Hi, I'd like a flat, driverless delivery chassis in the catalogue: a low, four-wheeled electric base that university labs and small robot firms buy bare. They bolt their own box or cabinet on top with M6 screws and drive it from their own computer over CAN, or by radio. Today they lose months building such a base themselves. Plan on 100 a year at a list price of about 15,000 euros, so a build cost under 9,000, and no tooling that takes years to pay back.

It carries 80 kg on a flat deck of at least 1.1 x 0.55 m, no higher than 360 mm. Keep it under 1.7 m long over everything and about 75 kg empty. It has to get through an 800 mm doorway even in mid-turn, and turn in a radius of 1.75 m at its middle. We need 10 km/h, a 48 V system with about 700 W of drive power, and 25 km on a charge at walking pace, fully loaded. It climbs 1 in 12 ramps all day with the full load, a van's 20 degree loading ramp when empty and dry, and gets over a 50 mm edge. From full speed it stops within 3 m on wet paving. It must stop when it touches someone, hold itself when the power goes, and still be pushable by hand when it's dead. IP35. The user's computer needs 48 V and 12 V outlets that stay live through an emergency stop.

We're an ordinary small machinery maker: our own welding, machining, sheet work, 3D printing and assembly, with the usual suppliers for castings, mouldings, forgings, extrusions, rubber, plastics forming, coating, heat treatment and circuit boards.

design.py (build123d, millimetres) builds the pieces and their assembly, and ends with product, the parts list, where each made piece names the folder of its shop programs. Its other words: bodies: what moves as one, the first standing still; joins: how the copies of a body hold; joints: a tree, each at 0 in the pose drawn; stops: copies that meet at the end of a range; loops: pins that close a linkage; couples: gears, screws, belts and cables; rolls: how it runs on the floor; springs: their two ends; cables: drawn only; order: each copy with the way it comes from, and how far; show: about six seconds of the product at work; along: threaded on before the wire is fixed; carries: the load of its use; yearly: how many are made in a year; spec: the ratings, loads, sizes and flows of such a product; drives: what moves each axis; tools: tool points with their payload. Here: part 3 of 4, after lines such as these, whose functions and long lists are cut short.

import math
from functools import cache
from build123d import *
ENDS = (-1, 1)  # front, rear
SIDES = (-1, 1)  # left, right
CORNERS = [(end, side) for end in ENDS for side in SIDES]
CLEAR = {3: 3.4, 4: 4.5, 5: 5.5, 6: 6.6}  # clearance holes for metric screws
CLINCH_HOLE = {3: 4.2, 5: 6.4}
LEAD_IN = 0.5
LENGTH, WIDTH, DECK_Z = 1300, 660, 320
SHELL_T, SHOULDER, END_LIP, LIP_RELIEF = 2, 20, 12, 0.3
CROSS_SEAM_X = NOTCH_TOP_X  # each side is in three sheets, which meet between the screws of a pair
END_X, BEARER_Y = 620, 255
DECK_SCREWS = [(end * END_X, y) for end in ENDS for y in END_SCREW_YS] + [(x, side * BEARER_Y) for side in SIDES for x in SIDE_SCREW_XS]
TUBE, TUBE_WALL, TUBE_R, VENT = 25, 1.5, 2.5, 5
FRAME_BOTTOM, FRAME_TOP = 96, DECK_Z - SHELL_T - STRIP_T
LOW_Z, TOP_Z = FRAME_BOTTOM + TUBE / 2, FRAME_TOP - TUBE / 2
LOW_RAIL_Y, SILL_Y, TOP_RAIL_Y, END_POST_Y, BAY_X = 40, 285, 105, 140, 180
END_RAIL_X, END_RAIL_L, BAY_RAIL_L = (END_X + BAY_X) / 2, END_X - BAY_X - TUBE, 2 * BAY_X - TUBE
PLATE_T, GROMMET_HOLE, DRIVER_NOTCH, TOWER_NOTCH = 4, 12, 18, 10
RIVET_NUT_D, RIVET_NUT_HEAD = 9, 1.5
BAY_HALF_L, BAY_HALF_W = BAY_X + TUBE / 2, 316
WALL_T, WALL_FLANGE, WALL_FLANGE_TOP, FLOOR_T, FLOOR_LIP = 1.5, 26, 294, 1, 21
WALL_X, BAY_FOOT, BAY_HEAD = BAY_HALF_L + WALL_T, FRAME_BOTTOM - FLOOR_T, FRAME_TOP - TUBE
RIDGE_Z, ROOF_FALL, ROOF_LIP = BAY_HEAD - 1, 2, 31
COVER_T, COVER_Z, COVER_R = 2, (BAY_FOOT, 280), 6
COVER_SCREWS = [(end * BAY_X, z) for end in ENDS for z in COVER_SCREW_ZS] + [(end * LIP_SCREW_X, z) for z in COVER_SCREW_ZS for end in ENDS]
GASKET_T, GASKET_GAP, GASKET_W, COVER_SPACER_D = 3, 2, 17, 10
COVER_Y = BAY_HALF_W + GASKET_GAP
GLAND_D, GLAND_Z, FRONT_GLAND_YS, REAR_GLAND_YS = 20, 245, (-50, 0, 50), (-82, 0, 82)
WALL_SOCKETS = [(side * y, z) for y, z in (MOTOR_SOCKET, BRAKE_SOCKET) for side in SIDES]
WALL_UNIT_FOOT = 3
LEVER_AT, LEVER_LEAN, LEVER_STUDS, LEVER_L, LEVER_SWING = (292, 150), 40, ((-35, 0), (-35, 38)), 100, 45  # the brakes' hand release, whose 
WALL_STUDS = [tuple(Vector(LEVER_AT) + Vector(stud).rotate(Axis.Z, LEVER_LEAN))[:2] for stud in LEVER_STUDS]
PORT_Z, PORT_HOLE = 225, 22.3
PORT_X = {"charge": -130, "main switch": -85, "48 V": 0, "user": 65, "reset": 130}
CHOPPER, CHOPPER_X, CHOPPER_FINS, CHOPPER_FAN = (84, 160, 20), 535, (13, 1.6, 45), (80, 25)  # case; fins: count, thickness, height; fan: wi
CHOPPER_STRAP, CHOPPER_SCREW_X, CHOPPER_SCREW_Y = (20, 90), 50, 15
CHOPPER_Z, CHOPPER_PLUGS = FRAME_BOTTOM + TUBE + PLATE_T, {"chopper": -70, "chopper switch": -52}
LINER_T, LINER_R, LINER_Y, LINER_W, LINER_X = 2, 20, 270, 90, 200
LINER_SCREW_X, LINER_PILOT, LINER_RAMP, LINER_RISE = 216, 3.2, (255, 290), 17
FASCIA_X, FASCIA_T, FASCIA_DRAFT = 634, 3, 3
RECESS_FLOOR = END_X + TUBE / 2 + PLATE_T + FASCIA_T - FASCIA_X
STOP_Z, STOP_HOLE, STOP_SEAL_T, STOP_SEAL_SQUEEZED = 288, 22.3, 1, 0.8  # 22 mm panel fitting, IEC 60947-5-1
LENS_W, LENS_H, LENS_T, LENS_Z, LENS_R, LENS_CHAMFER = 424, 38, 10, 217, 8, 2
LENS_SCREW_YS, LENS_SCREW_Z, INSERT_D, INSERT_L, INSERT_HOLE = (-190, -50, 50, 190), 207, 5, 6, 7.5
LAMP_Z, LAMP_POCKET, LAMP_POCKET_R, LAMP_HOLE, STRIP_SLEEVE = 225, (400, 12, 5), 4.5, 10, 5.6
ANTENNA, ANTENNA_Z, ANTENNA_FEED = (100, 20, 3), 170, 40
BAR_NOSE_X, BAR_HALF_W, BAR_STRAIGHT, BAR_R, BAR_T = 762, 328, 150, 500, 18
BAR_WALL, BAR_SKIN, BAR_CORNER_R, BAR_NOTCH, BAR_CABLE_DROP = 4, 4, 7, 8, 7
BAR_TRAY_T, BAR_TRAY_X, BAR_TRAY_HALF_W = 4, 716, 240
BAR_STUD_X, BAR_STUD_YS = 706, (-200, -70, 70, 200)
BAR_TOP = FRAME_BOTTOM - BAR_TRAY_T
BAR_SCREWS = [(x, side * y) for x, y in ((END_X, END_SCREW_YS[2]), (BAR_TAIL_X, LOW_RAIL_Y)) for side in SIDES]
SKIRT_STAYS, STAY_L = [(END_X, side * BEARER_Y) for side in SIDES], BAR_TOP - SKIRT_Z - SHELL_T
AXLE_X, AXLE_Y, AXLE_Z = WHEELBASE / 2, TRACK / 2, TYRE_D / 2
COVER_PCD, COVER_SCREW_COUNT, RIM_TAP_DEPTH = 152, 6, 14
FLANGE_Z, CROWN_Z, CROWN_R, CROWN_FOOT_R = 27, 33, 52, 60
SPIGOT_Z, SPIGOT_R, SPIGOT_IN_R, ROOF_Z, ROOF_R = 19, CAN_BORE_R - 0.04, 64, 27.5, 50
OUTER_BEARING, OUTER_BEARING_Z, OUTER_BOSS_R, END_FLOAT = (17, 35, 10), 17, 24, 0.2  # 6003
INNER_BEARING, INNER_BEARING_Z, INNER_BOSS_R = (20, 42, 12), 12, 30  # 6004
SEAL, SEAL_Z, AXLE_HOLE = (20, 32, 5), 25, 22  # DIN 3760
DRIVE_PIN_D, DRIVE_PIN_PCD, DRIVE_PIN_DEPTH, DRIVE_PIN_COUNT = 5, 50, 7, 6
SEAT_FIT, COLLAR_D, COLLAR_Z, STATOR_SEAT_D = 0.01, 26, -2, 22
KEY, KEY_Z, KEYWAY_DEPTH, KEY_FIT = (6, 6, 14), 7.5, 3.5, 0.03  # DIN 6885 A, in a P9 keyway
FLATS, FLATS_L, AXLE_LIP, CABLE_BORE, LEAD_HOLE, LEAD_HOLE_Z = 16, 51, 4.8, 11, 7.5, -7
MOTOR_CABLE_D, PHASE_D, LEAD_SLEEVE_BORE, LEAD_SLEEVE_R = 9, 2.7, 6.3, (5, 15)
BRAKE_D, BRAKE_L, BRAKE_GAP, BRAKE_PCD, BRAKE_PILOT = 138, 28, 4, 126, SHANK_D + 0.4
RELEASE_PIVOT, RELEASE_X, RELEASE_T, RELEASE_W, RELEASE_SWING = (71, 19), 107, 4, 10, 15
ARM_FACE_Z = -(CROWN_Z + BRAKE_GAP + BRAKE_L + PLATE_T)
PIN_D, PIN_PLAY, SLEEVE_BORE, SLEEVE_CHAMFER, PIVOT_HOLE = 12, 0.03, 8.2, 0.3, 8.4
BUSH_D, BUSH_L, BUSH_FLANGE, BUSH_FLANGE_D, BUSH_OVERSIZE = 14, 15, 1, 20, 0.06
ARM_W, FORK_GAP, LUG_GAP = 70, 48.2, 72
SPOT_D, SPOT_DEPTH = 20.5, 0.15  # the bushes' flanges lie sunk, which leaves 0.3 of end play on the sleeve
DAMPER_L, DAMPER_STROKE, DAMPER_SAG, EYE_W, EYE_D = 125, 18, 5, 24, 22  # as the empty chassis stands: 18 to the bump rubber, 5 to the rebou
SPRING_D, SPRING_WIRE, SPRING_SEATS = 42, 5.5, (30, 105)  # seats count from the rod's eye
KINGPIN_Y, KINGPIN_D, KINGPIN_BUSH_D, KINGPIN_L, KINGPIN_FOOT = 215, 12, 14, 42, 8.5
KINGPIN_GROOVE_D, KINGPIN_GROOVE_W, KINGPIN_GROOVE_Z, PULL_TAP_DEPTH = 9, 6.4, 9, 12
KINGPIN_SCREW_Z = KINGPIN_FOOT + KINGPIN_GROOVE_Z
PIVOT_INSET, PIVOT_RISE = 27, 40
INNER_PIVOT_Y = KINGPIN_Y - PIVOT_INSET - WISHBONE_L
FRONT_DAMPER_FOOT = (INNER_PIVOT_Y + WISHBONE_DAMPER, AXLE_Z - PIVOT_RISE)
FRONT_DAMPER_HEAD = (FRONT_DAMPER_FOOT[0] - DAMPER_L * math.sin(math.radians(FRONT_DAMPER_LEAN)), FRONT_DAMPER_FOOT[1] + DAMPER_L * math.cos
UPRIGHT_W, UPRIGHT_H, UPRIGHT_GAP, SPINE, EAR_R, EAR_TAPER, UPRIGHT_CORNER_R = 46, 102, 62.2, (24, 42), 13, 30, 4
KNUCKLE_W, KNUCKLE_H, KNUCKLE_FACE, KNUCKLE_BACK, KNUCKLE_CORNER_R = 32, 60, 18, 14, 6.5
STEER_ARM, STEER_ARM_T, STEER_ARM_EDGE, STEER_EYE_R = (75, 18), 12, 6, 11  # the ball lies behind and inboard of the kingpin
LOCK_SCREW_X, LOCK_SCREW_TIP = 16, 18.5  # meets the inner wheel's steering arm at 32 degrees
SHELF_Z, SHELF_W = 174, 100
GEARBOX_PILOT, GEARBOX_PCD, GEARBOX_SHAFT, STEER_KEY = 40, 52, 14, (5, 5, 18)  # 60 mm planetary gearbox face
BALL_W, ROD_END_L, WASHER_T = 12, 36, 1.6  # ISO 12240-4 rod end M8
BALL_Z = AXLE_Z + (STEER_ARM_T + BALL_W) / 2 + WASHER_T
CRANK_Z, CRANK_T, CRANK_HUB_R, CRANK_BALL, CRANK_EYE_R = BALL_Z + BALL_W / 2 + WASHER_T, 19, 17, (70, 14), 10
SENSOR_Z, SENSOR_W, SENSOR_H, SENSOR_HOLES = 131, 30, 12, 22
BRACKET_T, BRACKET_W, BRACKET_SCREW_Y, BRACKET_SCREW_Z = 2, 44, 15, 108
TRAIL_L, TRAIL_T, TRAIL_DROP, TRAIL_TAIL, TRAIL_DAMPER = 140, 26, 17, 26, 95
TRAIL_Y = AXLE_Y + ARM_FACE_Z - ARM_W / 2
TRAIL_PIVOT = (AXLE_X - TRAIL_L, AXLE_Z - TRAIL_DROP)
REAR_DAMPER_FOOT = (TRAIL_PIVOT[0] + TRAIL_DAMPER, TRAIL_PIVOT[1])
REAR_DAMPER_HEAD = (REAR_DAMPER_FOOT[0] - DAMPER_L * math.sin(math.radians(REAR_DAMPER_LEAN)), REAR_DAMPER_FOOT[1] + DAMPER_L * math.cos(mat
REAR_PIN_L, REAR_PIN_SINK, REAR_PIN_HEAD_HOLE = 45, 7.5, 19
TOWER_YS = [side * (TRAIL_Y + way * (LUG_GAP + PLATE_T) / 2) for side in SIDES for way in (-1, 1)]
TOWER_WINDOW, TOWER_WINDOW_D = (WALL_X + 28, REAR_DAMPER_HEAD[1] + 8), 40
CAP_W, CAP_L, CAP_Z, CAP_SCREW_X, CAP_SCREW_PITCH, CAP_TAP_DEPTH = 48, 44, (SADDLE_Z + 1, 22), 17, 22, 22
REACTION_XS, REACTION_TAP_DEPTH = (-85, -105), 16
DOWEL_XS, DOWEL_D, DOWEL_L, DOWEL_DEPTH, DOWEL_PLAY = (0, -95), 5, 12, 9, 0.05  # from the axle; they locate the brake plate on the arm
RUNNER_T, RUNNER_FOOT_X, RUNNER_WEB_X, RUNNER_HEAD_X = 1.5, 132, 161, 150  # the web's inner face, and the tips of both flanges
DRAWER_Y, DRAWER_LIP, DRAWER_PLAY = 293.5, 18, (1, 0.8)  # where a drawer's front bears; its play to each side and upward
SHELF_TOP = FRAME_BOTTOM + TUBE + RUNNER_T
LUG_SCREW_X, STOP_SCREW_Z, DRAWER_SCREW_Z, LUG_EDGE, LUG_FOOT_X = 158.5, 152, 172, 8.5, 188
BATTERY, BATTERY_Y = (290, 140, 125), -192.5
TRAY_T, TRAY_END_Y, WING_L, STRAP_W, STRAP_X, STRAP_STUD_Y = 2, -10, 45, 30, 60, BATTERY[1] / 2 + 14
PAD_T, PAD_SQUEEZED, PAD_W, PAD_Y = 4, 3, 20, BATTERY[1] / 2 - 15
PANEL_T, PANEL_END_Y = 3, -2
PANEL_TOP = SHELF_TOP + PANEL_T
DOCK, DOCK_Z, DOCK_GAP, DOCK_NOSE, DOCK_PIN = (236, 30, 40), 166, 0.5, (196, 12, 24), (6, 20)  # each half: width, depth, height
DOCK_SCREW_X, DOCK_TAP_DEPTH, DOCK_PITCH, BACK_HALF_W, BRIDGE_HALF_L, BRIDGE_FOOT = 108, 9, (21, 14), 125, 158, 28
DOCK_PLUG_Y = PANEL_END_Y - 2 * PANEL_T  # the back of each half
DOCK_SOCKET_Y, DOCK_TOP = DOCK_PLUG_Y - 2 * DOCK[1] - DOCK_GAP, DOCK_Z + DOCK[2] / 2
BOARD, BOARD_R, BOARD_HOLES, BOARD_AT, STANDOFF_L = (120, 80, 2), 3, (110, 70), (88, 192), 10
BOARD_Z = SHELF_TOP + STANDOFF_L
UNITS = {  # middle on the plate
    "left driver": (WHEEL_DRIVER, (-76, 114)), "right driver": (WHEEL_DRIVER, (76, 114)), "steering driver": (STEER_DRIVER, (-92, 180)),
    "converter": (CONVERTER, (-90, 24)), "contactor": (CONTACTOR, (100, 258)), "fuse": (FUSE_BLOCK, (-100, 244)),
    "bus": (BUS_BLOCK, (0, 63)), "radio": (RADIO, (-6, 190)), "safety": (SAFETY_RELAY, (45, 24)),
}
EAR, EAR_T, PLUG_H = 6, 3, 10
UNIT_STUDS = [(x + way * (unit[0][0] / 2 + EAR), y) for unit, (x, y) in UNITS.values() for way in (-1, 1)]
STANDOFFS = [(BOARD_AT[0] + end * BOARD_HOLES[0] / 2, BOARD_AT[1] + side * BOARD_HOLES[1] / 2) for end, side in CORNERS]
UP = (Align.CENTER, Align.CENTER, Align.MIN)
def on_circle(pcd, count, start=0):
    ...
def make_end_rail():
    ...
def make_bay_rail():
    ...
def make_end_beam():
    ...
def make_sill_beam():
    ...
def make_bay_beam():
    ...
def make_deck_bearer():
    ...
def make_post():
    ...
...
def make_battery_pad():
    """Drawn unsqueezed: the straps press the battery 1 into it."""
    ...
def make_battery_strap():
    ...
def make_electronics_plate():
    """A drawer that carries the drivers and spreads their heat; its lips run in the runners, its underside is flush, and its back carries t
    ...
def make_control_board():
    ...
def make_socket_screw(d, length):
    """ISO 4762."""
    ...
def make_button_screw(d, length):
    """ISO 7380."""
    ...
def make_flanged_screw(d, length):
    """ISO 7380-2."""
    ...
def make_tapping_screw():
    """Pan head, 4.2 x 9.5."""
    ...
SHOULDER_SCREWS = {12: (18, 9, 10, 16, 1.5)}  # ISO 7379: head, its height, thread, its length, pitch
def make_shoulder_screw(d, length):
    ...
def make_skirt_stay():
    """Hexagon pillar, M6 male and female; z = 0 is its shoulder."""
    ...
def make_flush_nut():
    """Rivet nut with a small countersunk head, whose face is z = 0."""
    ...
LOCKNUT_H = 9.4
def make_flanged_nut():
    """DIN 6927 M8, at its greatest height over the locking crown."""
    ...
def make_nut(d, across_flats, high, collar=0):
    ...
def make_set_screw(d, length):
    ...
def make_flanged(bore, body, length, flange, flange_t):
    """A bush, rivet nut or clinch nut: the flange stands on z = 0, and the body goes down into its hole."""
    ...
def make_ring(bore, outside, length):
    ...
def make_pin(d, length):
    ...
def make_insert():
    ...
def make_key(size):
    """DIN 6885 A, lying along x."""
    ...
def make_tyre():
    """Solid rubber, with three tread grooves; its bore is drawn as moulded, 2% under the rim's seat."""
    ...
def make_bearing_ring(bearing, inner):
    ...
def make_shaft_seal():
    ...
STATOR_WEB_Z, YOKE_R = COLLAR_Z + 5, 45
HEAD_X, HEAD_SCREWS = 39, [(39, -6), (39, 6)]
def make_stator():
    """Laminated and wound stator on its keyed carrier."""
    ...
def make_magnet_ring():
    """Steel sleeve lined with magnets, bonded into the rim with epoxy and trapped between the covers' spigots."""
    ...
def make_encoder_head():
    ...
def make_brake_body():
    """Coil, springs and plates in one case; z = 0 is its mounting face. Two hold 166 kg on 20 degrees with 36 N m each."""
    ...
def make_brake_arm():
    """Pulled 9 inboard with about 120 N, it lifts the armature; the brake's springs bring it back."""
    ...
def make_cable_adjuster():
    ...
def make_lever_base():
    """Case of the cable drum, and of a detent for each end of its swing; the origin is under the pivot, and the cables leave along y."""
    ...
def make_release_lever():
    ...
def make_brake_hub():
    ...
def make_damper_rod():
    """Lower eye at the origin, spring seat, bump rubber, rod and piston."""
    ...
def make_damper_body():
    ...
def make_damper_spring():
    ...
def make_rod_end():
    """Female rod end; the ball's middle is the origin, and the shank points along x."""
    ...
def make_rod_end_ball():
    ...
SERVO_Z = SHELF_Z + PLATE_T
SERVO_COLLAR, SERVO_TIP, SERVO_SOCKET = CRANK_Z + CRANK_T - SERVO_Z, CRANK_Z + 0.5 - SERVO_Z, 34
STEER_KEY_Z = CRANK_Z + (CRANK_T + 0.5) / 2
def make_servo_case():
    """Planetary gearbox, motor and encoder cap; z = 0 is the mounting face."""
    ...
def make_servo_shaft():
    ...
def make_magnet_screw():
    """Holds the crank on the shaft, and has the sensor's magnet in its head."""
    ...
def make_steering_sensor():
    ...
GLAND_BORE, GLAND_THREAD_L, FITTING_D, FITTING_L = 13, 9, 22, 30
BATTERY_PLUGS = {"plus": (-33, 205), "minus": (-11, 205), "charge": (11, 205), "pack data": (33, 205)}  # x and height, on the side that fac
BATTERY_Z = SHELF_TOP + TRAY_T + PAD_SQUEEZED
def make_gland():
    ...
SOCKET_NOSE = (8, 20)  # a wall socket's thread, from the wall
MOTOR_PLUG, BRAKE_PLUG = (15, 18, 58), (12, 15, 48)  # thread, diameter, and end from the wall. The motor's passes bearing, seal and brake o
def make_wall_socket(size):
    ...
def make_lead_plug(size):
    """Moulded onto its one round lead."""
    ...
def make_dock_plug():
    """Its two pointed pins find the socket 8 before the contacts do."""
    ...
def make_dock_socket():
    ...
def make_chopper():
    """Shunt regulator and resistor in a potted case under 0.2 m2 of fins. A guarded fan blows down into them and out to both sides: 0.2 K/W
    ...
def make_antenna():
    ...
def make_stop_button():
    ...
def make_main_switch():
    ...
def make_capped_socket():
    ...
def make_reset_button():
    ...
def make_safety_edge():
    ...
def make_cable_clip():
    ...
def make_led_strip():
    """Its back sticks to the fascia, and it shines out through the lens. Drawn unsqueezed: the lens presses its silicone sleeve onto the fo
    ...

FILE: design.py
@cache
def make_battery():
    with BuildPart() as battery:
        Box(*BATTERY, align=UP)
        fillet(battery.edges(), 5)
        with Locations(*[(x, -BATTERY[1] / 2, z - BATTERY_Z) for x, z in BATTERY_PLUGS.values()]):
            Box(14, 2 * PLUG_H, 14)
    return battery.part


def make_unit(name):
    """A cased unit with two mounting ears, and its plugs on the lid."""
    (length, width, height), plugs = UNITS[name][0]
    with BuildPart() as unit:
        with BuildSketch():
            RectangleRounded(length, width, 3)
        extrude(amount=height)
        chamfer(unit.faces().sort_by(Axis.Z)[-1].edges(), 1)
        with BuildSketch():
            RectangleRounded(length + 4 * EAR, 14, 3)
            with GridLocations(length + 2 * EAR, 0, 2, 1):
                Circle(CLEAR[4] / 2, mode=Mode.SUBTRACT)
        extrude(amount=EAR_T)
        with Locations(*[(x, y, height) for x, y in plugs.values()]):
            Box(14, 10, PLUG_H, align=UP)
    return unit.part


# ---------------------------------------------------------------- places


def place(x, y, z, up=(0, 0, 1), along=None):
    """Puts a piece's origin at a point, its z along up and its x along the given way."""
    return Plane((x, y, z), x_dir=along or ((0, 1, 0) if up[0] else (1, 0, 0)), z_dir=up).location


def below(depth):
    """Turned over, that far down a screw's shank: where its nut sits."""
    return Pos(0, 0, -depth) * Rot(180, 0, 0)


def both_faces(width):
    return [Pos(0, 0, width / 2), below(width / 2)]


ACROSS, TURNED_OVER = (0, 1, 0), (0, 0, -1)
HALF_TURNS = [Rot(0, 0, 180), Rot(0, 0, 0)]  # a piece drawn at the rear or on the right, and its twin
END_RAILS = [place(end * END_RAIL_X, side * y, z, along=(end, 0, 0)) for y, z in ((LOW_RAIL_Y, LOW_Z), (TOP_RAIL_Y, TOP_Z)) for end, side in CORNERS]
BAY_RAIL_YS = (-SILL_Y, -LOW_RAIL_Y, LOW_RAIL_Y, SILL_Y)
BAY_RAILS = [place(0, y, LOW_Z) for y in BAY_RAIL_YS] + [place(0, side * TOP_RAIL_Y, TOP_Z, TURNED_OVER) for side in SIDES]
END_BEAMS = [place(end * END_X, 0, z, (0, 0, way), (0, end * way, 0)) for z, way in ((LOW_Z, -1), (TOP_Z, 1)) for end in ENDS]
SILL_BEAMS = [place(end * BAY_X, 0, LOW_Z, along=ACROSS) for end in ENDS]
BAY_BEAMS = [place(end * BAY_X, 0, TOP_Z, along=ACROSS) for end in ENDS]
BEARERS = [place(0, side * BEARER_Y, TOP_Z) for side in SIDES]
POSTS = [place(end * x, side * y, (LOW_Z + TOP_Z) / 2, (0, side, 0), (0, 0, 1)) for x, y in ((BAY_X, BEARER_Y), (END_X, END_POST_Y)) for end, side in CORNERS]
BULKHEADS = [place(-AXLE_X + x, 0, 0, (1, 0, 0)) for x in (-LUG_GAP / 2 - PLATE_T, LUG_GAP / 2)]
TOWERS = [place(0, y + PLATE_T / 2, 0, (0, -1, 0)) for y in TOWER_YS]
FASCIA_RAILS = [turn * place(END_X + TUBE / 2, 0, LENS_Z, (1, 0, 0)) for turn in HALF_TURNS]
BAY_WALLS = [turn * Pos(BAY_HALF_L, 0, 0) for turn in HALF_TURNS]
DRAWER_LUGS = [place(0, side * (DRAWER_Y - PLATE_T / 2) + end * PLATE_T / 2, 0, (0, -end, 0), (end, 0, 0)) for end, side in CORNERS]
DRAWER_STOPS = [place(end * LUG_SCREW_X, -DRAWER_Y, STOP_SCREW_Z, (0, -1, 0)) for end in ENDS]
BAR_POINTS, STAY_POINTS = ([turn * place(x, y, BAR_TOP, TURNED_OVER) for turn in HALF_TURNS for x, y in points] for points in (BAR_SCREWS, SKIRT_STAYS))
WALL_POINTS = [place(BAY_HALF_L, y, z, (1, 0, 0)) for y, z in WALL_STUDS]
LEVER = place(WALL_X, *LEVER_AT, (1, 0, 0))
LEVER_BASE = LEVER * Rot(0, 0, LEVER_LEAN)
COVER_POINTS = [(x, side, z) for x, z in COVER_SCREWS for side in SIDES]
LINER_SCREWS = [p for end, side in CORNERS for p in (place(end * LINER_SCREW_X, side * BEARER_Y, FRAME_TOP - TUBE - LINER_T, TURNED_OVER),
                                                     place(end * (END_X - TUBE / 2 - LINER_T), side * LINER_Y, LOW_Z, (-end, 0, 0)))]
FASCIAS = [turn * place(FASCIA_X, 0, 0, (1, 0, 0)) for turn in HALF_TURNS]
LENSES = [p * Pos(0, LENS_Z, RECESS_FLOOR) for p in FASCIAS]
LENS_POINTS = [p * Pos(y, LENS_SCREW_Z - LENS_Z, 0) for p in LENSES for y in LENS_SCREW_YS]
STOP_PLACE = FASCIAS[1] * STOP_SEAT.location
BARS = [turn * Pos(BAR_NOSE_X, 0, BAR_TOP - BAR_T) for turn in HALF_TURNS]
BAR_STUDS = [turn * place(BAR_STUD_X, y, BAR_TOP + BAR_TRAY_T, TURNED_OVER) for turn in HALF_TURNS for y in BAR_STUD_YS]
GLANDS = [place(end * WALL_X, y, GLAND_Z, (end, 0, 0)) for end, ys in zip(ENDS, (FRONT_GLAND_YS, REAR_GLAND_YS)) for y in ys]
SOCKETS = [place(WALL_X, y, z, (1, 0, 0)) for y, z in WALL_SOCKETS]
MOTOR_SOCKETS, BRAKE_SOCKETS = SOCKETS[:2], SOCKETS[2:]
WINDOW_GROMMETS = [place(TOWER_WINDOW[0], y + way * PLATE_T / 2, TOWER_WINDOW[1], (0, way, 0)) for y, way in zip(TOWER_YS[2:], (-1, 1))]
CHOPPER_POINTS = [Pos(CHOPPER_X + end * CHOPPER_SCREW_X, side * CHOPPER_SCREW_Y, CHOPPER_Z + WALL_UNIT_FOOT) for end, side in CORNERS]
GROMMETS = [turn * place(END_X + TUBE / 2, 0, LAMP_Z, (-1, 0, 0)) for turn in HALF_TURNS] + [place(-AXLE_X + LUG_GAP / 2 + PLATE_T, 0, BRACKET_SCREW_Z, (1, 0, 0))]
PORTS = {name: place(x, COVER_Y + COVER_T, PORT_Z, ACROSS) for name, x in PORT_X.items()}

WHEELS = [place(end * AXLE_X, side * AXLE_Y, AXLE_Z, (0, side, 0)) for end, side in CORNERS]
FRONT_WHEELS, REAR_WHEELS = WHEELS[:2], WHEELS[2:]
MOTORS = [place(AXLE_X, side * AXLE_Y, AXLE_Z, (0, side, 0), (-side, 0, 0)) for side in SIDES]  # what stands still in a rear wheel, with its +y up
INBOARD = Rot(180, 0, 0)
COVER_BOLTS = [wheel * face * Pos(x, y, FLANGE_Z) for wheel in WHEELS for face in (INBOARD, Rot(0, 0, 0)) for x, y in on_circle(COVER_PCD, COVER_SCREW_COUNT)]
BRAKES = [wheel * Pos(0, 0, ARM_FACE_Z + PLATE_T) for wheel in REAR_WHEELS]
ADJUSTERS = [p * Pos(RELEASE_X, 0, 0) * below(PLATE_T) for p in BRAKES]

KINGPINS = [place(-AXLE_X, side * KINGPIN_Y, AXLE_Z, (0, 0, side)) for side in SIDES]
LEVELS = (AXLE_Z - PIVOT_RISE, AXLE_Z + PIVOT_RISE)
WISHBONES = [place(-AXLE_X, side * INNER_PIVOT_Y, z, (0, 0, side)) for side in SIDES for z in LEVELS]
TRAILING_ARMS = [place(TRAIL_PIVOT[0], side * TRAIL_Y, TRAIL_PIVOT[1]) for side in SIDES]
CAP_Y = TRAIL_Y + CAP_SCREW_PITCH / 2


def front_pivot(side, y, z):
    return place(-AXLE_X, side * y, z, (-1, 0, 0))


def rear_pivot(side, x, z):
    return place(x, side * TRAIL_Y, z, (0, side, 0))


# The middle of each pivot, with z along it toward its screw's head
INNER_PIVOTS = [front_pivot(side, INNER_PIVOT_Y, z) for side in SIDES for z in LEVELS]
OUTER_PIVOTS = [front_pivot(side, KINGPIN_Y - PIVOT_INSET, z) for side in SIDES for z in LEVELS]
TRAIL_PIVOTS = [rear_pivot(side, *TRAIL_PIVOT) for side in SIDES]
DAMPER_HEADS = [front_pivot(side, *FRONT_DAMPER_HEAD) for side in SIDES] + [rear_pivot(side, *REAR_DAMPER_HEAD) for side in SIDES]
DAMPER_FEET = [front_pivot(side, *FRONT_DAMPER_FOOT) for side in SIDES] + [rear_pivot(side, *REAR_DAMPER_FOOT) for side in SIDES]
FRAME_PINS = [p * Pos(0, 0, LUG_GAP / 2 + PLATE_T) for p in INNER_PIVOTS + TRAIL_PIVOTS + DAMPER_HEADS]
FORK_PINS = [p * Pos(0, 0, ARM_W / 2) for p in OUTER_PIVOTS + DAMPER_FEET[:2]]
PIVOT_NUTS = [p * below(LUG_GAP + 2 * PLATE_T) for p in FRAME_PINS] + [p * below(ARM_W) for p in FORK_PINS]
PIVOT_BUSHES = [p * face for p in INNER_PIVOTS + TRAIL_PIVOTS for face in both_faces(ARM_W - 2 * SPOT_DEPTH)] + [p * face for p in OUTER_PIVOTS for face in both_faces(UPRIGHT_W)]
DAMPERS = [Plane(foot.position, x_dir=Plane(foot).z_dir, z_dir=head.position - foot.position).location for foot, head in zip(DAMPER_FEET, DAMPER_HEADS)]
KINGPIN_AXES = [place(-AXLE_X, side * KINGPIN_Y, AXLE_Z, (0, 0, way)) for side in SIDES for way in (-1, 1)]

CRANK_JOINTS = [Vector(-AXLE_X + x, y, BALL_Z) for x, y in CRANK_BALLS]
KNUCKLE_JOINTS = [Vector(-AXLE_X + STEER_ARM[0], side * (KINGPIN_Y - STEER_ARM[1]), BALL_Z) for side in SIDES]
ROD_ENDS = [Plane(a, x_dir=b - a, z_dir=(0, 0, way)).location for inner, outer in zip(CRANK_JOINTS, KNUCKLE_JOINTS) for a, b, way in ((inner, outer, -1), (outer, inner, 1))]
INNER_ROD_ENDS, OUTER_ROD_ENDS = ROD_ENDS[0::2], ROD_ENDS[1::2]
TIE_RODS = [Plane((a + b) / 2, x_dir=(0, 0, 1), z_dir=b - a).location for a, b in zip(CRANK_JOINTS, KNUCKLE_JOINTS)]

if __name__ == "__main__":
    assembly = Compound(children=[
        Pos(0, 0, BAY_FOOT) * make_bay_floor(),  # Bay floor-1
        place(0, 0, RIDGE_Z, TURNED_OVER) * make_bay_roof(),  # Bay roof-1
        *[p * make_sill_beam() for p in SILL_BEAMS],  # Sill beam
        *[p * make_bay_rail() for p in BAY_RAILS],  # Bay rail
        *[p * make_post() for p in POSTS],  # Post
        *[p * make_deck_bearer() for p in BEARERS],  # Deck bearer
        *[p * make_bay_beam() for p in BAY_BEAMS],  # Bay beam
        BAY_WALLS[0] * make_bay_wall(),  # Bay wall-1
        BAY_WALLS[1] * make_rear_wall(),  # Rear wall-1
        *[turn * make_runner() for turn in HALF_TURNS],  # Runner
        make_dock_bridge(),  # Dock bridge-1
        *[p * make_drawer_lug() for p in DRAWER_LUGS],  # Drawer lug
        *[p * make_end_rail() for p in END_RAILS],  # End rail
        *[p * make_end_beam() for p in END_BEAMS],  # End beam

        *[p * make_bulkhead() for p in BULKHEADS],  # Bulkhead
        Pos(-AXLE_X, 0, SHELF_Z) * make_steering_shelf(),  # Steering shelf-1
        *[p * make_tower() for p in TOWERS],  # Tower
        *[p * make_fascia_rail() for p in FASCIA_RAILS],  # Fascia rail
        *[Pos(CHOPPER_X + end * CHOPPER_SCREW_X, 0, CHOPPER_Z - PLATE_T) * make_chopper_strap() for end in ENDS],  # Chopper strap
        *[Pos(x, y, FRAME_TOP) * make_flanged(6, RIVET_NUT_D, 14, 13, RIVET_NUT_HEAD) for x, y in DECK_SCREWS],  # Rivet nut
        *[p * Pos(0, 0, -BAR_TRAY_T) * make_flush_nut() for p in BAR_POINTS + STAY_POINTS],  # Flush nut
        *[place(x, side * (BAY_HALF_W - (WALL_T if abs(x) == BAY_X else FLOOR_T)), z, (0, -side, 0)) * make_flanged(5, CLINCH_HOLE[5], 0.9, 8.7, 2) for x, side, z in COVER_POINTS],  # Cover nut
        *[turn * Pos(0, end * side * LINER_Y, 0) * make_splash_liner() for end, turn in zip(ENDS, HALF_TURNS) for side in SIDES],  # Splash liner
        *[p * make_tapping_screw() for p in LINER_SCREWS],  # Liner screw

        *[p * make_rim() for p in WHEELS],  # Rim
        *[p * make_tyre() for p in WHEELS],  # Tyre
        *[p * make_outer_cover() for p in WHEELS],  # Outer cover
        *[p * INBOARD * make_inner_cover() for p in WHEELS],  # Inner cover
        *[p * make_button_screw(5, 16) for p in COVER_BOLTS],  # Wheel screw
        *[p * Pos(0, 0, OUTER_BEARING_Z + END_FLOAT) * make_bearing_ring(OUTER_BEARING, True) for p in WHEELS],  # Small bearing inner ring
        *[p * Pos(0, 0, OUTER_BEARING_Z + END_FLOAT) * make_bearing_ring(OUTER_BEARING, False) for p in WHEELS],  # Small bearing outer ring
        *[p * below(INNER_BEARING_Z) * make_bearing_ring(INNER_BEARING, True) for p in WHEELS],  # Large bearing inner ring
        *[p * below(INNER_BEARING_Z) * make_bearing_ring(INNER_BEARING, False) for p in WHEELS],  # Large bearing outer ring
        *[p * below(SEAL_Z) * make_shaft_seal() for p in WHEELS],  # Shaft seal
        *[p * make_stub_axle() for p in FRONT_WHEELS],  # Stub axle
        *[p * make_motor_axle() for p in MOTORS],  # Motor axle
        *[p * place(0, STATOR_SEAT_D / 2 - KEYWAY_DEPTH, KEY_Z, ACROSS, (0, 0, 1)) * make_key(KEY) for p in MOTORS],  # Stator key
        *[p * place(0, way * LEAD_SLEEVE_R[0], LEAD_HOLE_Z, (0, way, 0)) * make_ring(LEAD_SLEEVE_BORE, LEAD_HOLE + 0.2, LEAD_SLEEVE_R[1] - LEAD_SLEEVE_R[0]) for p in MOTORS for way in (1, -1)],  # Lead sleeve
        *[p * below(-MOTOR_AXLE_END) * make_flanged(MOTOR_CABLE_D + 0.1, CABLE_BORE + 0.7, 8, 15, 1.5) for p in MOTORS],  # Axle grommet
        *[p * make_stator() for p in MOTORS],  # Motor stator
        *[p * make_magnet_ring() for p in REAR_WHEELS],  # Motor rotor
        *[p * below(INNER_BEARING_Z + 1) * make_ring(2 * INNER_BOSS_R + 0.06, 68, SPIGOT_Z - INNER_BEARING_Z - 1) for p in REAR_WHEELS],  # Encoder ring
        *[p * make_encoder_head() for p in MOTORS],  # Encoder head
        *[p * Pos(x, y, STATOR_WEB_Z) * make_socket_screw(3, 12) for p in MOTORS for x, y in HEAD_SCREWS],  # Encoder screw
        *[p * below(CROWN_Z - DRIVE_PIN_DEPTH) * Pos(x, y, 0) * make_pin(DRIVE_PIN_D, 12) for p in REAR_WHEELS for x, y in on_circle(DRIVE_PIN_PCD, DRIVE_PIN_COUNT)],  # Drive pin
        *[p * make_brake_body() for p in BRAKES],  # Brake body
        *[p * make_brake_hub() for p in BRAKES],  # Brake hub
        *[p * make_brake_arm() for p in BRAKES],  # Brake arm
        *[p * make_cable_adjuster() for p in ADJUSTERS],  # Cable adjuster
        *[p * below(PLATE_T) * make_nut(6, 10, 3) for p in ADJUSTERS],  # Adjuster nut
        LEVER_BASE * make_lever_base(),  # Lever base-1
        LEVER * make_release_lever(),  # Release lever-1
        *[p * make_flanged(TOWER_WINDOW_D - 4, TOWER_WINDOW_D + 0.4, PLATE_T - 0.2, TOWER_WINDOW_D + 6, 1.5) for p in WINDOW_GROMMETS],  # Window grommet
        *[p * below(PLATE_T) * Pos(x, y, 0) * make_socket_screw(5, 12) for p in BRAKES for x, y in on_circle(BRAKE_PCD, 3)],  # Brake screw

        TRAILING_ARMS[0] * make_left_trailing_arm(),  # Left trailing arm-1
        TRAILING_ARMS[1] * make_right_trailing_arm(),  # Right trailing arm-1
        *[place(AXLE_X, side * (TRAIL_Y + (ARM_W + PLATE_T) / 2) + PLATE_T / 2, AXLE_Z, (0, -1, 0)) * make_brake_plate() for side in SIDES],  # Brake plate
        *[place(AXLE_X + x, side * (TRAIL_Y + ARM_W / 2 + PLATE_T), TRAIL_PIVOT[1], (0, side, 0)) * make_socket_screw(6, 16) for side in SIDES for x in REACTION_XS],  # Reaction screw
        *[place(AXLE_X + x, side * (TRAIL_Y + ARM_W / 2 - DOWEL_DEPTH + LEAD_IN), TRAIL_PIVOT[1], (0, side, 0)) * make_pin(DOWEL_D, DOWEL_L) for side in SIDES for x in DOWEL_XS],  # Plate dowel
        *[Pos(AXLE_X, side * CAP_Y, AXLE_Z) * make_axle_cap() for side in SIDES],  # Axle cap
        *[Pos(AXLE_X + a * CAP_SCREW_X, side * CAP_Y + b * CAP_SCREW_PITCH / 2, AXLE_Z + CAP_Z[1]) * make_socket_screw(6, 35) for side in SIDES for a, b in CORNERS],  # Cap screw
        *[p * place(TRAIL_DAMPER, side * (REAR_PIN_SINK - ARM_W / 2), 0, (0, -side, 0)) * make_shoulder_screw(PIN_D, REAR_PIN_L) for side, p in zip(SIDES, TRAILING_ARMS)],  # Rear damper pin

        *[p * make_wishbone() for p in WISHBONES],  # Wishbone
        *[p * make_upright() for p in KINGPINS],  # Upright
        *[p * make_knuckle() for p in KINGPINS],  # Knuckle
        *[p * place(LOCK_SCREW_X, -LOCK_SCREW_TIP - 30, 0, (0, -1, 0)) * make_set_screw(6, 30) for p in KINGPINS],  # Lock stop screw
        *[p * place(LOCK_SCREW_X, -SPINE[1], 0, (0, -1, 0)) * make_nut(6, 10, 3) for p in KINGPINS],  # Lock stop nut
        *[p * place(-KNUCKLE_W / 2, 0, 0, (-1, 0, 0)) * make_socket_screw(6, 20) for p in KINGPINS],  # Axle screw
        *[p * Pos(0, 0, UPRIGHT_GAP / 2) * INBOARD * make_flanged(KINGPIN_D + 0.05, KINGPIN_BUSH_D + BUSH_OVERSIZE, 17, 20, BUSH_FLANGE) for p in KINGPIN_AXES],  # Kingpin bush
        *[p * Pos(0, 0, KINGPIN_FOOT) * make_kingpin() for p in KINGPIN_AXES],  # Kingpin
        *[p * place(-KINGPIN_GROOVE_D / 2 - 10, 0, KINGPIN_SCREW_Z, (-1, 0, 0)) * make_set_screw(6, 10) for p in KINGPIN_AXES],  # Kingpin screw
        *[p * make_flanged(PIN_D + 0.05, BUSH_D + BUSH_OVERSIZE, BUSH_L, BUSH_FLANGE_D, BUSH_FLANGE) for p in PIVOT_BUSHES],  # Pivot bush
        *[p * below(PLATE_T) * make_frame_sleeve() for p in FRAME_PINS],  # Frame sleeve
        *[p * below((ARM_W - FORK_GAP) / 2) * make_fork_sleeve() for p in FORK_PINS],  # Fork sleeve
        *[p * make_flanged_screw(8, 100) for p in FRAME_PINS],  # Frame pin
        *[p * make_flanged_screw(8, 90) for p in FORK_PINS],  # Fork pin
        *[p * make_flanged_nut() for p in PIVOT_NUTS],  # Pivot nut
        *[p * make_damper_body() for p in DAMPERS],  # Damper body
        *[p * make_damper_rod() for p in DAMPERS],  # Damper rod
        *[p * Pos(0, 0, SPRING_SEATS[0]) * make_damper_spring() for p in DAMPERS],  # Damper spring
        *[p * face * make_long_spacer() for p in DAMPER_HEADS for face in both_faces(EYE_W + 0.1)],  # Long spacer
        *[p * face * make_short_spacer() for p in DAMPER_FEET[:2] for face in both_faces(EYE_W + 0.1)],  # Short spacer

        Pos(-AXLE_X, 0, SERVO_Z) * make_servo_case(),  # Steering servo-1
        Pos(-AXLE_X, 0, SERVO_Z) * make_servo_shaft(),  # Steering shaft-1
        *[place(-AXLE_X + x, y, SHELF_Z, TURNED_OVER) * make_button_screw(5, 12) for x, y in on_circle(GEARBOX_PCD, 4, 45)],  # Servo screw
        place(-AXLE_X + GEARBOX_SHAFT / 2 - 3, 0, STEER_KEY_Z, (1, 0, 0), (0, 0, 1)) * make_key(STEER_KEY),  # Crank key-1
        Pos(-AXLE_X, 0, CRANK_Z) * make_steering_crank(),  # Steering crank-1
        place(-AXLE_X, 0, CRANK_Z, TURNED_OVER) * make_magnet_screw(),  # Magnet screw-1
        Pos(-AXLE_X, 0, 0) * make_sensor_bracket(),  # Sensor bracket-1
        Pos(-AXLE_X, 0, SENSOR_Z) * make_steering_sensor(),  # Steering sensor-1
        *[place(-AXLE_X + x, y, SENSOR_Z - BRACKET_T, TURNED_OVER) * make_button_screw(3, 8) for x, y in SENSOR_SCREWS],  # Sensor screw
        *[place(-AXLE_X + BRACKET_FACE_X - BRACKET_T, y, z, (-1, 0, 0)) * make_socket_screw(4, 6) for y, z in BRACKET_SCREWS],  # Bracket screw
        *[p * make_tie_rod() for p in TIE_RODS],  # Tie rod
        *[p * make_rod_end() for p in INNER_ROD_ENDS],  # Rod end
        *[p * make_rod_end_ball() for p in INNER_ROD_ENDS],  # Rod end ball
        *[p * place(ROD_END_L, 0, 0, (1, 0, 0)) * make_nut(8, 13, 4) for p in INNER_ROD_ENDS],  # Jam nut
        *[p * make_rod_end() for p in OUTER_ROD_ENDS],  # Left hand rod end
        *[p * make_rod_end_ball() for p in OUTER_ROD_ENDS],  # Left hand rod end ball
        *[p * place(ROD_END_L, 0, 0, (1, 0, 0)) * make_nut(8, 13, 4) for p in OUTER_ROD_ENDS],  # Left hand jam nut
        *[p * below(BALL_W / 2) * make_ring(8.4, 16, WASHER_T) for p in ROD_ENDS],  # Ball washer
        *[p * Pos(0, 0, BALL_W / 2) * make_socket_screw(8, 25) for p in ROD_ENDS],  # Ball screw

        Pos(0, 0, SHELF_TOP) * make_battery_tray(),  # Battery tray-1
        *[Pos(0, BATTERY_Y + side * PAD_Y, SHELF_TOP + TRAY_T) * make_battery_pad() for side in SIDES],  # Battery pad
        Pos(0, BATTERY_Y, BATTERY_Z) * make_battery(),  # Battery-1
        *[Pos(end * STRAP_X, BATTERY_Y, SHELF_TOP + TRAY_T) * make_battery_strap() for end in ENDS],  # Battery strap
        *[Pos(x, y, SHELF_TOP) * make_pin(5, 12) for x, y in STRAP_STUDS],  # Strap stud
        *[Pos(x, y, SHELF_TOP + 2 * TRAY_T) * make_nut(5, 8, 4.7, 1.5) for x, y in STRAP_STUDS],  # Strap nut
        *[p * make_drawer_stop() for p in DRAWER_STOPS],  # Drawer stop
        *[p * Pos(0, 0, PANEL_T) * make_flanged_screw(5, 10) for p in DRAWER_STOPS],  # Drawer stop screw
        *[place(end * LUG_SCREW_X, -DRAWER_Y - TRAY_T, DRAWER_SCREW_Z, (0, -1, 0)) * make_flanged_screw(5, 10) for end in ENDS],  # Tray screw
        Pos(0, 0, SHELF_TOP) * make_electronics_plate(),  # Electronics plate-1
        *[place(end * LUG_SCREW_X, DRAWER_Y + PANEL_T, DRAWER_SCREW_Z, ACROSS) * make_flanged_screw(5, 10) for end in ENDS],  # Plate screw
        *[Pos(*UNITS[name][1], PANEL_TOP) * make_unit(name) for name in ("left driver", "right driver")],  # Wheel driver
        Pos(*UNITS["steering driver"][1], PANEL_TOP) * make_unit("steering driver"),  # Steering driver-1
        Pos(*UNITS["converter"][1], PANEL_TOP) * make_unit("converter"),  # Converter-1
        Pos(*UNITS["contactor"][1], PANEL_TOP) * make_unit("contactor"),  # Contactor-1
        Pos(*UNITS["fuse"][1], PANEL_TOP) * make_unit("fuse"),  # Fuse block-1
        Pos(*UNITS["bus"][1], PANEL_TOP) * make_unit("bus"),  # Distribution block-1
        Pos(*UNITS["radio"][1], PANEL_TOP) * make_unit("radio"),  # Radio receiver-1
        Pos(*UNITS["safety"][1], PANEL_TOP) * make_unit("safety"),  # Safety relay-1
        *[Pos(x, y, SHELF_TOP) * make_pin(4, 12) for x, y in UNIT_STUDS],  # Unit stud
        *[Pos(x, y, PANEL_TOP + EAR_T) * make_nut(4, 7, 3.2, 1.8) for x, y in UNIT_STUDS],  # Unit nut
        *[Pos(x, y, SHELF_TOP) * make_ring(3, CLINCH_HOLE[3], STANDOFF_L) for x, y in STANDOFFS],  # Standoff
        Pos(*BOARD_AT, BOARD_Z) * make_control_board(),  # Control board-1
        *[Pos(x, y, BOARD_Z + BOARD[2]) * make_socket_screw(3, 8) for x, y in STANDOFFS],  # Board screw
        *[p * make_gland() for p in GLANDS],  # Cable gland
        *[p * make_wall_socket(MOTOR_PLUG) for p in MOTOR_SOCKETS],  # Motor socket
        *[p * make_lead_plug(MOTOR_PLUG) for p in MOTOR_SOCKETS],  # Motor plug
        *[p * make_wall_socket(BRAKE_PLUG) for p in BRAKE_SOCKETS],  # Brake socket
        *[p * make_lead_plug(BRAKE_PLUG) for p in BRAKE_SOCKETS],  # Brake plug
        *[p * below(WALL_T) * make_nut(GLAND_D, 26, 5) for p in GLANDS + SOCKETS],  # Gland nut
        place(0, DOCK_PLUG_Y, DOCK_Z, along=(-1, 0, 0)) * make_dock_plug(),  # Dock plug-1
        Pos(0, DOCK_SOCKET_Y, DOCK_Z) * make_dock_socket(),  # Dock socket-1
        *[place(x, y, z, (0, way, 0)) * make_flanged_screw(5, 10) for y, way in ((DOCK_PLUG_Y + PANEL_T, 1), (DOCK_SOCKET_Y - RUNNER_T, -1)) for x, z in DOCK_SCREWS],  # Dock screw
        Pos(CHOPPER_X, 0, CHOPPER_Z) * make_chopper(),  # Brake chopper-1
        *[p * make_flanged_screw(5, 10) for p in CHOPPER_POINTS],  # Chopper screw
        *[p * make_pin(5, 12) for p in WALL_POINTS],  # Wall stud
        *[p * Pos(0, 0, WALL_T + WALL_UNIT_FOOT) * make_nut(5, 8, 4.7, 1.5) for p in WALL_POINTS],  # Wall nut
        *[p * make_flanged(7, GROMMET_HOLE + 0.4, PLATE_T - 0.2, 16, 1.5) for p in GROMMETS],  # Grommet

        *[turn * place(0, -BAY_HALF_W, 0, (0, -1, 0)) * make_cover_gasket() for turn in reversed(HALF_TURNS)],  # Cover gasket
        *[place(x, side * BAY_HALF_W, z, (0, side, 0)) * make_ring(5.3, COVER_SPACER_D, GASKET_GAP) for x, side, z in COVER_POINTS],  # Cover spacer
        place(0, -COVER_Y, 0, (0, -1, 0)) * make_battery_cover(),  # Battery cover-1
        place(0, COVER_Y, 0, ACROSS, (-1, 0, 0)) * make_connector_cover(),  # Connector cover-1
        *[place(x, side * (COVER_Y + COVER_T), z, (0, side, 0)) * make_flanged_screw(5, 10) for x, side, z in COVER_POINTS],  # Cover screw
        PORTS["main switch"] * make_main_switch(),  # Main switch-1
        PORTS["charge"] * make_capped_socket(),  # Charge socket-1
        PORTS["48 V"] * make_capped_socket(),  # Power socket-1
        PORTS["user"] * make_capped_socket(),  # User socket-1
        PORTS["reset"] * make_reset_button(),  # Reset button-1
        STOP_PLACE * make_ring(STOP_HOLE, 28, STOP_SEAL_T),  # Stop seal-1
        STOP_PLACE * Pos(0, 0, STOP_SEAL_SQUEEZED) * make_stop_button(),  # Stop button-1
        *[p * make_nut(FITTING_D, 25, 4) for p in [port * below(COVER_T) for port in PORTS.values()] + [STOP_PLACE * below(FASCIA_T)]],  # Fitting nut

        FASCIAS[0] * make_front_fascia(),  # Front fascia-1
        FASCIAS[1] * make_rear_fascia(),  # Rear fascia-1
        *[p * make_lamp_lens() for p in LENSES],  # Lamp lens
        *[p * Pos(0, LAMP_Z, RECESS_FLOOR + LAMP_POCKET[2] / 2) * make_led_strip() for p in FASCIAS],  # LED strip
        *[p * Pos(0, ANTENNA_Z, RECESS_FLOOR) * below(FASCIA_T) * make_antenna() for p in FASCIAS],  # Antenna
        *[p * INBOARD * make_insert() for p in LENS_POINTS],  # Lens insert
        *[p * below(FASCIA_T + PLATE_T) * make_socket_screw(4, 12) for p in LENS_POINTS],  # Fascia screw
        *[turn * Pos(0, 0, BAR_TOP) * make_bar_tray() for turn in HALF_TURNS],  # Bar tray
        *[p * make_touch_bar() for p in BARS],  # Touch bar
        *[p * make_safety_edge() for p in BARS],  # Safety edge
        *[p * make_pin(5, 15) for p in BAR_STUDS],  # Bar stud
        *[p * Pos(0, 0, BAR_TRAY_T + BAR_SKIN) * make_nut(5, 8, 4.7, 1.5) for p in BAR_STUDS],  # Bar nut
        *[turn * Pos(END_X, 0, BAR_TOP) * make_cable_clip() for turn in HALF_TURNS],  # Cable clip
        *[p * make_flanged_screw(6, 16) for p in BAR_POINTS],  # Bar screw
        *[p * make_skirt_stay() for p in STAY_POINTS],  # Skirt stay
        *[p * Pos(0, 0, STAY_L + SHELL_T) * make_flanged_screw(6, 10) for p in STAY_POINTS],  # Skirt screw

        Pos(0, 0, DECK_Z) * make_deck_panel(),  # Deck panel-1
        *[turn * Pos(0, 0, FRAME_TOP) * make_seam_strip() for turn in HALF_TURNS],  # Seam strip
        *[turn * make_side_shell() for turn in HALF_TURNS],  # Side shell
        *[turn * Pos(end * CROSS_SEAM_X, 0, FRAME_TOP) * make_butt_strap() for turn in HALF_TURNS for end in ENDS],  # Butt strap
        *[turn * make_corner_shell() for turn in HALF_TURNS],  # Corner shell
        *[turn * make_mirrored_corner_shell() for turn in HALF_TURNS],  # Mirrored corner shell
        *[Pos(x, y, DECK_Z) * make_button_screw(6, 16) for x, y in DECK_SCREWS],  # Deck screw
    ])

# ---------------------------------------------------------------- product


def of(piece, *numbers):
    """Names of copies; a range counts as its numbers."""
    return [f"{piece}-{k}" for n in numbers for k in (n if isinstance(n, range) else [n])]


def lot(piece, size, index, after=0):
    """The index-th set of that many copies, counting from 0."""
    return of(piece, range(after + size * index + 1, after + size * (index + 1) + 1))


def every(piece, count):
    return lot(piece, count, 0)


def made(name, material, finish, **more):
    return {name: {"folder": name.lower().replace(" ", "_"), "material": material, "finish": finish, **more}}


def thread(male, d, pitch, start, finish):
    return {"male": male, "d": d, "pitch": pitch, "from": start, "to": finish}


def tapped(d, pitch, points, top, bottom):
    return [thread(False, d, pitch, [x, y, top], [x, y, bottom]) for x, y in points]


def unit(name, material, finish, grams, *threads):
    return {"bought": name, "material": material, "finish": finish, "grams": grams, **({"threads": list(threads)} if threads else {})}


def shoulder_screw(d, length, grams):
    _, _, size, long, pitch = SHOULDER_SCREWS[d]
    return unit(f"shoulder screw ISO 7379 {d} x {length}, M{size}, stainless A2, ground", STAINLESS, "stainless steel", grams, thread(True, size, pitch, [0, 0, -length], [0, 0, -length - long]))

def flanged_screw(d, length, grams, finish="zinc steel"):
    pitch = {5: 0.8, 6: 1, 8: 1.25}[d]
    return unit(f"button head screw with collar ISO 7380-2 M{d} x {length}, 10.9, zinc flake", "alloy steel 42CrMo4", finish, grams, thread(True, d, pitch, [0, 0, min(0, 28 - length)], [0, 0, -length]))


def wall_connector(name, kind, size, grams):
    """A socket for an M20 hole, and its plug."""
    return {f"{name} socket": unit(f"keyed panel socket M{size[0]} x 1 for an M20 hole, {kind}, IP67", "zinc", "nickel", grams[0],
                                   thread(True, GLAND_D, 1.5, [0, 0, 0], [0, 0, -GLAND_THREAD_L]), thread(True, size[0], 1, [0, 0, SOCKET_NOSE[0]], [0, 0, SOCKET_NOSE[1]])),
            f"{name} plug": unit(f"keyed plug M{size[0]} x 1, moulded on its lead, {size[1]} across, {kind}, IP67", "PA6", "black plastic", grams[1], *tapped(size[0], 1, [(0, 0)], *SOCKET_NOSE))}


def dock_connector(half, grams):
    return unit(f"modular docking connector, {half}: 2 contacts 100 A, 8 of 40 A, 5 of 16 A, 52 signal and 2 coaxial", "PBT-GF30", "grey plastic", grams,
                *[thread(False, 5, 0.8, [x, 0, 0], [x, DOCK_TAP_DEPTH, 0]) for x, _ in DOCK_SCREWS])


def panel_fitting(name, finish, grams):
    return unit(name, "PA6", finish, grams, thread(True, FITTING_D, 1.5, [0, 0, 0], [0, 0, -13]))


STEEL, STAINLESS, SHEET, BILLET = "mild steel S235", "stainless steel 304", "aluminium 5052-H32", "aluminium 6061-T6"
BLACK, WHITE = "#141518 paint", "#d5dade paint"
MOTOR = "frameless outer-rotor hub motor kit, PMSM 48 V 300 W, 14 N m rated, 38 N m peak, class F, with a thermistor in the winding"
ENCODER = "magnetic ring encoder 4096 counts, 5 V"
BRAKE = "spring-applied brake 48 V 23 W, 45 N m, sealed, with an arm for a release cable"
RELEASE = "brake release lever for two Bowden cables, 14 mm pull with an overtravel spring for each, latching at both ends of its swing, with a normally closed switch, IP67"
# The spring bears 210 N as the empty chassis stands, 140 N at the wheel. The wheel can drop 7 from there and rise 27; the payload takes 13 of that.
DAMPER = "coil-over shock unit 130 mm, 23 mm stroke, with bump and rebound rubbers, spring 35 N/mm with a free length of 81"
SERVO = "servo actuator 48 V 100 W with planetary gearbox 100:1 and encoder"
ROD_END = "rod end ISO 12240-4 series K, female M8, sealed"
LEFT_ROD_END, LEFT_HAND = "rod end ISO 12240-4 series K, female M8 left-hand, sealed", {"left": True}

PIECES = {
    **{name: entry for frame_piece in ("Sill beam", "Bay rail", "Post", "Deck bearer", "Bay beam", "End rail", "End beam", "Bulkhead", "Steering shelf", "Tower", "Fascia rail")
       for name, entry in made(frame_piece, STEEL, BLACK).items()},
    **made("Bay floor", "steel DC01", BLACK), **made("Bay roof", "steel DC01", BLACK), **made("Bay wall", "steel DC01", BLACK),
    **made("Battery cover", SHEET, "#1d1f26 paint"), **made("Connector cover", SHEET, "#1d1f26 paint"), **made("Cover gasket", "foam", "black foam"),
    **made("Splash liner", "ASA", "black plastic"),
    **made("Side shell", SHEET, WHITE), **made("Deck panel", SHEET, WHITE), **made("Seam strip", SHEET, WHITE),
    **made("Front fascia", "ASA", "#17191d plastic"), **made("Rear fascia", "ASA", "#17191d plastic"), **made("Lamp lens", "PC", "#2e3034 plastic"),
    **made("Touch bar", BILLET, BLACK), **made("Bar tray", SHEET, BLACK),
    **made("Rim", "aluminium A356", BLACK), **made("Outer cover", "aluminium A356", BLACK), **made("Inner cover", "aluminium A356", BLACK),
    **made("Motor axle", "alloy steel 42CrMo4", "zinc steel"), **made("Stub axle", "alloy steel 42CrMo4", "zinc steel"), **made("Kingpin", "stainless steel 303", "stainless steel"),
    **made("Wishbone", BILLET, "black anodised aluminium"), **made("Upright", BILLET, "black anodised aluminium"), **made("Knuckle", "aluminium 7075-T6", "black anodised aluminium"),
    **made("Left trailing arm", BILLET, "black anodised aluminium"), **made("Right trailing arm", BILLET, "black anodised aluminium"),
    **made("Axle cap", BILLET, "black anodised aluminium"), **made("Brake plate", SHEET, "black anodised aluminium"),
    **made("Short spacer", BILLET, "aluminium"), **made("Long spacer", BILLET, "aluminium"),
    **made("Steering crank", "aluminium 7075-T6", "black anodised aluminium"), **made("Tie rod", "stainless steel 303", "stainless steel"), **made("Sensor bracket", SHEET, "aluminium"),
    **made("Battery tray", SHEET, "aluminium"), **made("Battery pad", "foam", "black foam"), **made("Battery strap", SHEET, "aluminium"),
    **made("Electronics plate", SHEET, "aluminium"), **made("Control board", "FR4", "green plastic"),
    **made("Rear wall", "steel DC01", BLACK), **made("Runner", "steel DC01", BLACK), **made("Drawer lug", STEEL, BLACK), **made("Drawer stop", SHEET, "aluminium"),
    **made("Frame sleeve", "stainless steel 420", "stainless steel"), **made("Fork sleeve", "stainless steel 303", "stainless steel"),
    **made("Corner shell", SHEET, WHITE), **made("Mirrored corner shell", SHEET, WHITE), **made("Butt strap", SHEET, WHITE), **made("Dock bridge", "steel DC01", BLACK), **made("Chopper strap", STEEL, BLACK),

    **{name: {"bought": standard, "material": STAINLESS, "finish": finish} for name, standard, finish in (
        ("Deck screw", "ISO7380 M6x16", "blackened steel"), ("Liner screw", "TAPPING 4.2x9.5", "blackened steel"), ("Wheel screw", "ISO7380 M5x16", "stainless steel"))},
    **{name: {"bought": standard, "finish": "zinc steel"} for name, standard in {
        "Axle screw": "ISO4762 M6x20", "Encoder screw": "ISO4762 M3x12", "Brake screw": "ISO4762 M5x12", "Reaction screw": "ISO4762 M6x16", "Cap screw": "ISO4762 M6x35",
        "Servo screw": "ISO7380 M5x12", "Sensor screw": "ISO7380 M3x8", "Bracket screw": "ISO4762 M4x6", "Ball screw": "ISO4762 M8x25", "Board screw": "ISO4762 M3x8",
        "Fascia screw": "ISO4762 M4x12", "Lock stop screw": "ISO4026 M6x30", "Lock stop nut": "ISO4035 M6", "Kingpin screw": "ISO4026 M6x10", "Strap stud": "STUD M5x12", "Strap nut": "ISO7040 M5",
        "Jam nut": "ISO4035 M8", "Adjuster nut": "ISO4035 M6", "Bar stud": "STUD M5x15", "Bar nut": "ISO7040 M5", "Wall stud": "STUD M5x12", "Wall nut": "ISO7040 M5",
        "Unit stud": "STUD M4x12", "Unit nut": "ISO10511 M4", "Ball washer": "ISO7089 M8", "Cover nut": "CLINCH M5", "Standoff": "STANDOFF M3x10"}.items()},
    **{name: {"bought": standard} for name, standard in {
        "Lens insert": "INSERT M4x6", "Drive pin": "ISO2338 5x12", "Plate dowel": "ISO2338 5x12", "Small bearing inner ring": "BEARING 6003", "Small bearing outer ring": "BEARING 6003",
        "Large bearing inner ring": "BEARING 6004", "Large bearing outer ring": "BEARING 6004"}.items()},
    "Frame pin": flanged_screw(8, 100, 45), "Fork pin": flanged_screw(8, 90, 41), "Bar screw": flanged_screw(6, 16, 5.5), "Skirt screw": flanged_screw(6, 10, 4.2),
    **{name: flanged_screw(5, 10, 2.7) for name in ("Tray screw", "Plate screw", "Drawer stop screw", "Dock screw", "Chopper screw")}, "Cover screw": flanged_screw(5, 10, 2.7, "black zinc steel"),
    "Pivot nut": unit("all-metal flanged locknut DIN 6927 M8, class 10, zinc flake", "steel C45", "zinc steel", 7, *tapped(8, 1.25, [(0, 0)], 0, LOCKNUT_H)),
    "Rivet nut": unit("blind rivet nut M6, flat head, knurled", STEEL, "zinc steel", 4, *tapped(6, 1, [(0, 0)], RIVET_NUT_HEAD, -14)),
    "Flush nut": unit("blind rivet nut M6, small countersunk head, knurled", STEEL, "zinc steel", 3.5, *tapped(6, 1, [(0, 0)], 0, -15)),
    "Skirt stay": unit(f"hexagon pillar M6 x {STAY_L}, male and female", STEEL, "zinc steel", 10, thread(True, 6, 1, [0, 0, 0], [0, 0, -14]), *tapped(6, 1, [(0, 0)], STAY_L, STAY_L - 11)),
    "Rear damper pin": shoulder_screw(PIN_D, REAR_PIN_L, 65),
    "Pivot bush": unit("flanged polymer plain bearing 12 x 14 x 15", "acetal (POM)", "dark grey plastic", 1.1),
    "Kingpin bush": unit("flanged polymer plain bearing 12 x 14 x 17", "acetal (POM)", "dark grey plastic", 1.2),
    "Stator key": unit("parallel key DIN 6885 A 6 x 6 x 14", "steel C45", "steel", 4), "Crank key": unit("parallel key DIN 6885 A 5 x 5 x 18", "steel C45", "steel", 3),
    "Tyre": unit("solid rubber tyre 260 x 70", "rubber NR", "black rubber", 1150),
    "Shaft seal": unit("radial shaft seal 20 x 32 x 5", "rubber NBR", "black rubber", 5),
    "Motor stator": unit(MOTOR, "electrical steel M400-50A", "copper", 1650), "Motor rotor": unit(MOTOR, STEEL, "steel", 680),
    "Encoder ring": unit(ENCODER, "stainless steel 430", "dark grey plastic", 20),
    "Encoder head": unit(ENCODER, "PBT-GF30", "green plastic", 6, *tapped(3, 0.5, HEAD_SCREWS, COLLAR_Z, COLLAR_Z - 8)),
    "Brake body": unit(BRAKE, STEEL, "black paint", 2035, *tapped(5, 0.8, on_circle(BRAKE_PCD, 3), 0, 12)), "Brake hub": unit(BRAKE, "steel C45", "steel", 170), "Brake arm": unit(BRAKE, STEEL, "zinc steel", 15),
    "Lever base": unit(RELEASE, "PA6-GF30", "black plastic", 65), "Release lever": unit(RELEASE, BILLET, "black anodised aluminium", 80),
    "Cable adjuster": unit("Bowden cable adjuster M6", "brass C360", "nickel", 7, thread(True, 6, 1, [0, 0, 0], [0, 0, -9])),
    "Damper body": unit(DAMPER, BILLET, "black anodised aluminium", 110), "Damper rod": unit(DAMPER, "steel C45", "chrome", 120),
    "Damper spring": unit(DAMPER, "spring steel", "black paint", 160),
    "Steering servo": unit(SERVO, BILLET, "black paint", 1650, *tapped(5, 0.8, on_circle(GEARBOX_PCD, 4, 45), 0, 12)),
    "Steering shaft": unit(SERVO, "alloy steel 42CrMo4", "steel", 70, *tapped(5, 0.8, [(0, 0)], SERVO_TIP, SERVO_TIP + 13)),
    "Magnet screw": unit("magnet screw M5 x 10 for an angle sensor", STAINLESS, "stainless steel", 10, thread(True, 5, 0.8, [0, 0, 0], [0, 0, -10])),
    "Steering sensor": unit("contactless absolute angle sensor 12 bit, 5 V, IP67", "PBT-GF30", "black plastic", 20, *tapped(3, 0.5, SENSOR_SCREWS, 0, 8)),
    "Rod end": unit(ROD_END, "steel C45", "zinc steel", 36, thread(False, 8, 1.25, [ROD_END_L, 0, 0], [18, 0, 0])), "Rod end ball": unit(ROD_END, "bearing steel 100Cr6", "chrome", 10),
    "Left hand rod end": unit(LEFT_ROD_END, "steel C45", "zinc steel", 36, thread(False, 8, 1.25, [ROD_END_L, 0, 0], [18, 0, 0]) | LEFT_HAND),
    "Left hand rod end ball": unit(LEFT_ROD_END, "bearing steel 100Cr6", "chrome", 10),
    "Left hand jam nut": unit("thin nut M8 left-hand, 13 across flats", STEEL, "zinc steel", 3, thread(False, 8, 1.25, [0, 0, 0], [0, 0, 4]) | LEFT_HAND),
    "Battery": unit("lithium battery pack 48 V 20 Ah, 13 cells in series, full at 53.3 V, 60 A continuous and 100 A for 10 s, 20 A regeneration, with a protection board on CAN, thermistor and a fused charging port", "ABS", "#24456e plastic", 7500),
    "Wheel driver": unit("servo driver 48 V, 15 A rated, 30 A peak, CAN, with two-channel safe torque off, two direction inhibits, a thermistor input and a brake output", BILLET, "dark grey paint", 300),
    "Steering driver": unit("servo driver 48 V, 5 A rated, 10 A peak, CAN", BILLET, "dark grey paint", 160),
    "Converter": unit("DC/DC converter 48 V to 12 V 10 A", "aluminium A380", "aluminium", 170),
    "Contactor": unit("DC contactor 48 V 100 A with precharge and a mirror contact, suppressed coil 12 V 3 W", "PBT-GF30", "black plastic", 260),
    "Fuse block": unit("fuse block 58 V, one feed, with fuses 80 A, 10 A and 5 A", "PBT-GF30", "black plastic", 80),
    "Distribution block": unit("two-pole distribution block 100 A with fused ways", "PA6", "grey plastic", 170),
    "Safety relay": unit("configurable two-channel safety relay 12 V for a stop button, two guard switches and two 8k2 edges, with monitored reset, timed muting and force-guided contacts 60 V DC 2 A",
                         "PA6", "#c9a613 plastic", 250),
    "Brake chopper": unit("shunt regulator with braking resistor on a fan-cooled heat sink, clamps at 54.4 V, 300 W continuous and 1.6 kW peak, thermal switch 100 C, IP67", BILLET, "black anodised aluminium", 1100),
    "Radio receiver": unit("remote control receiver 2.4 GHz, 5 V, with two antenna sockets", "ABS", "black plastic", 15),
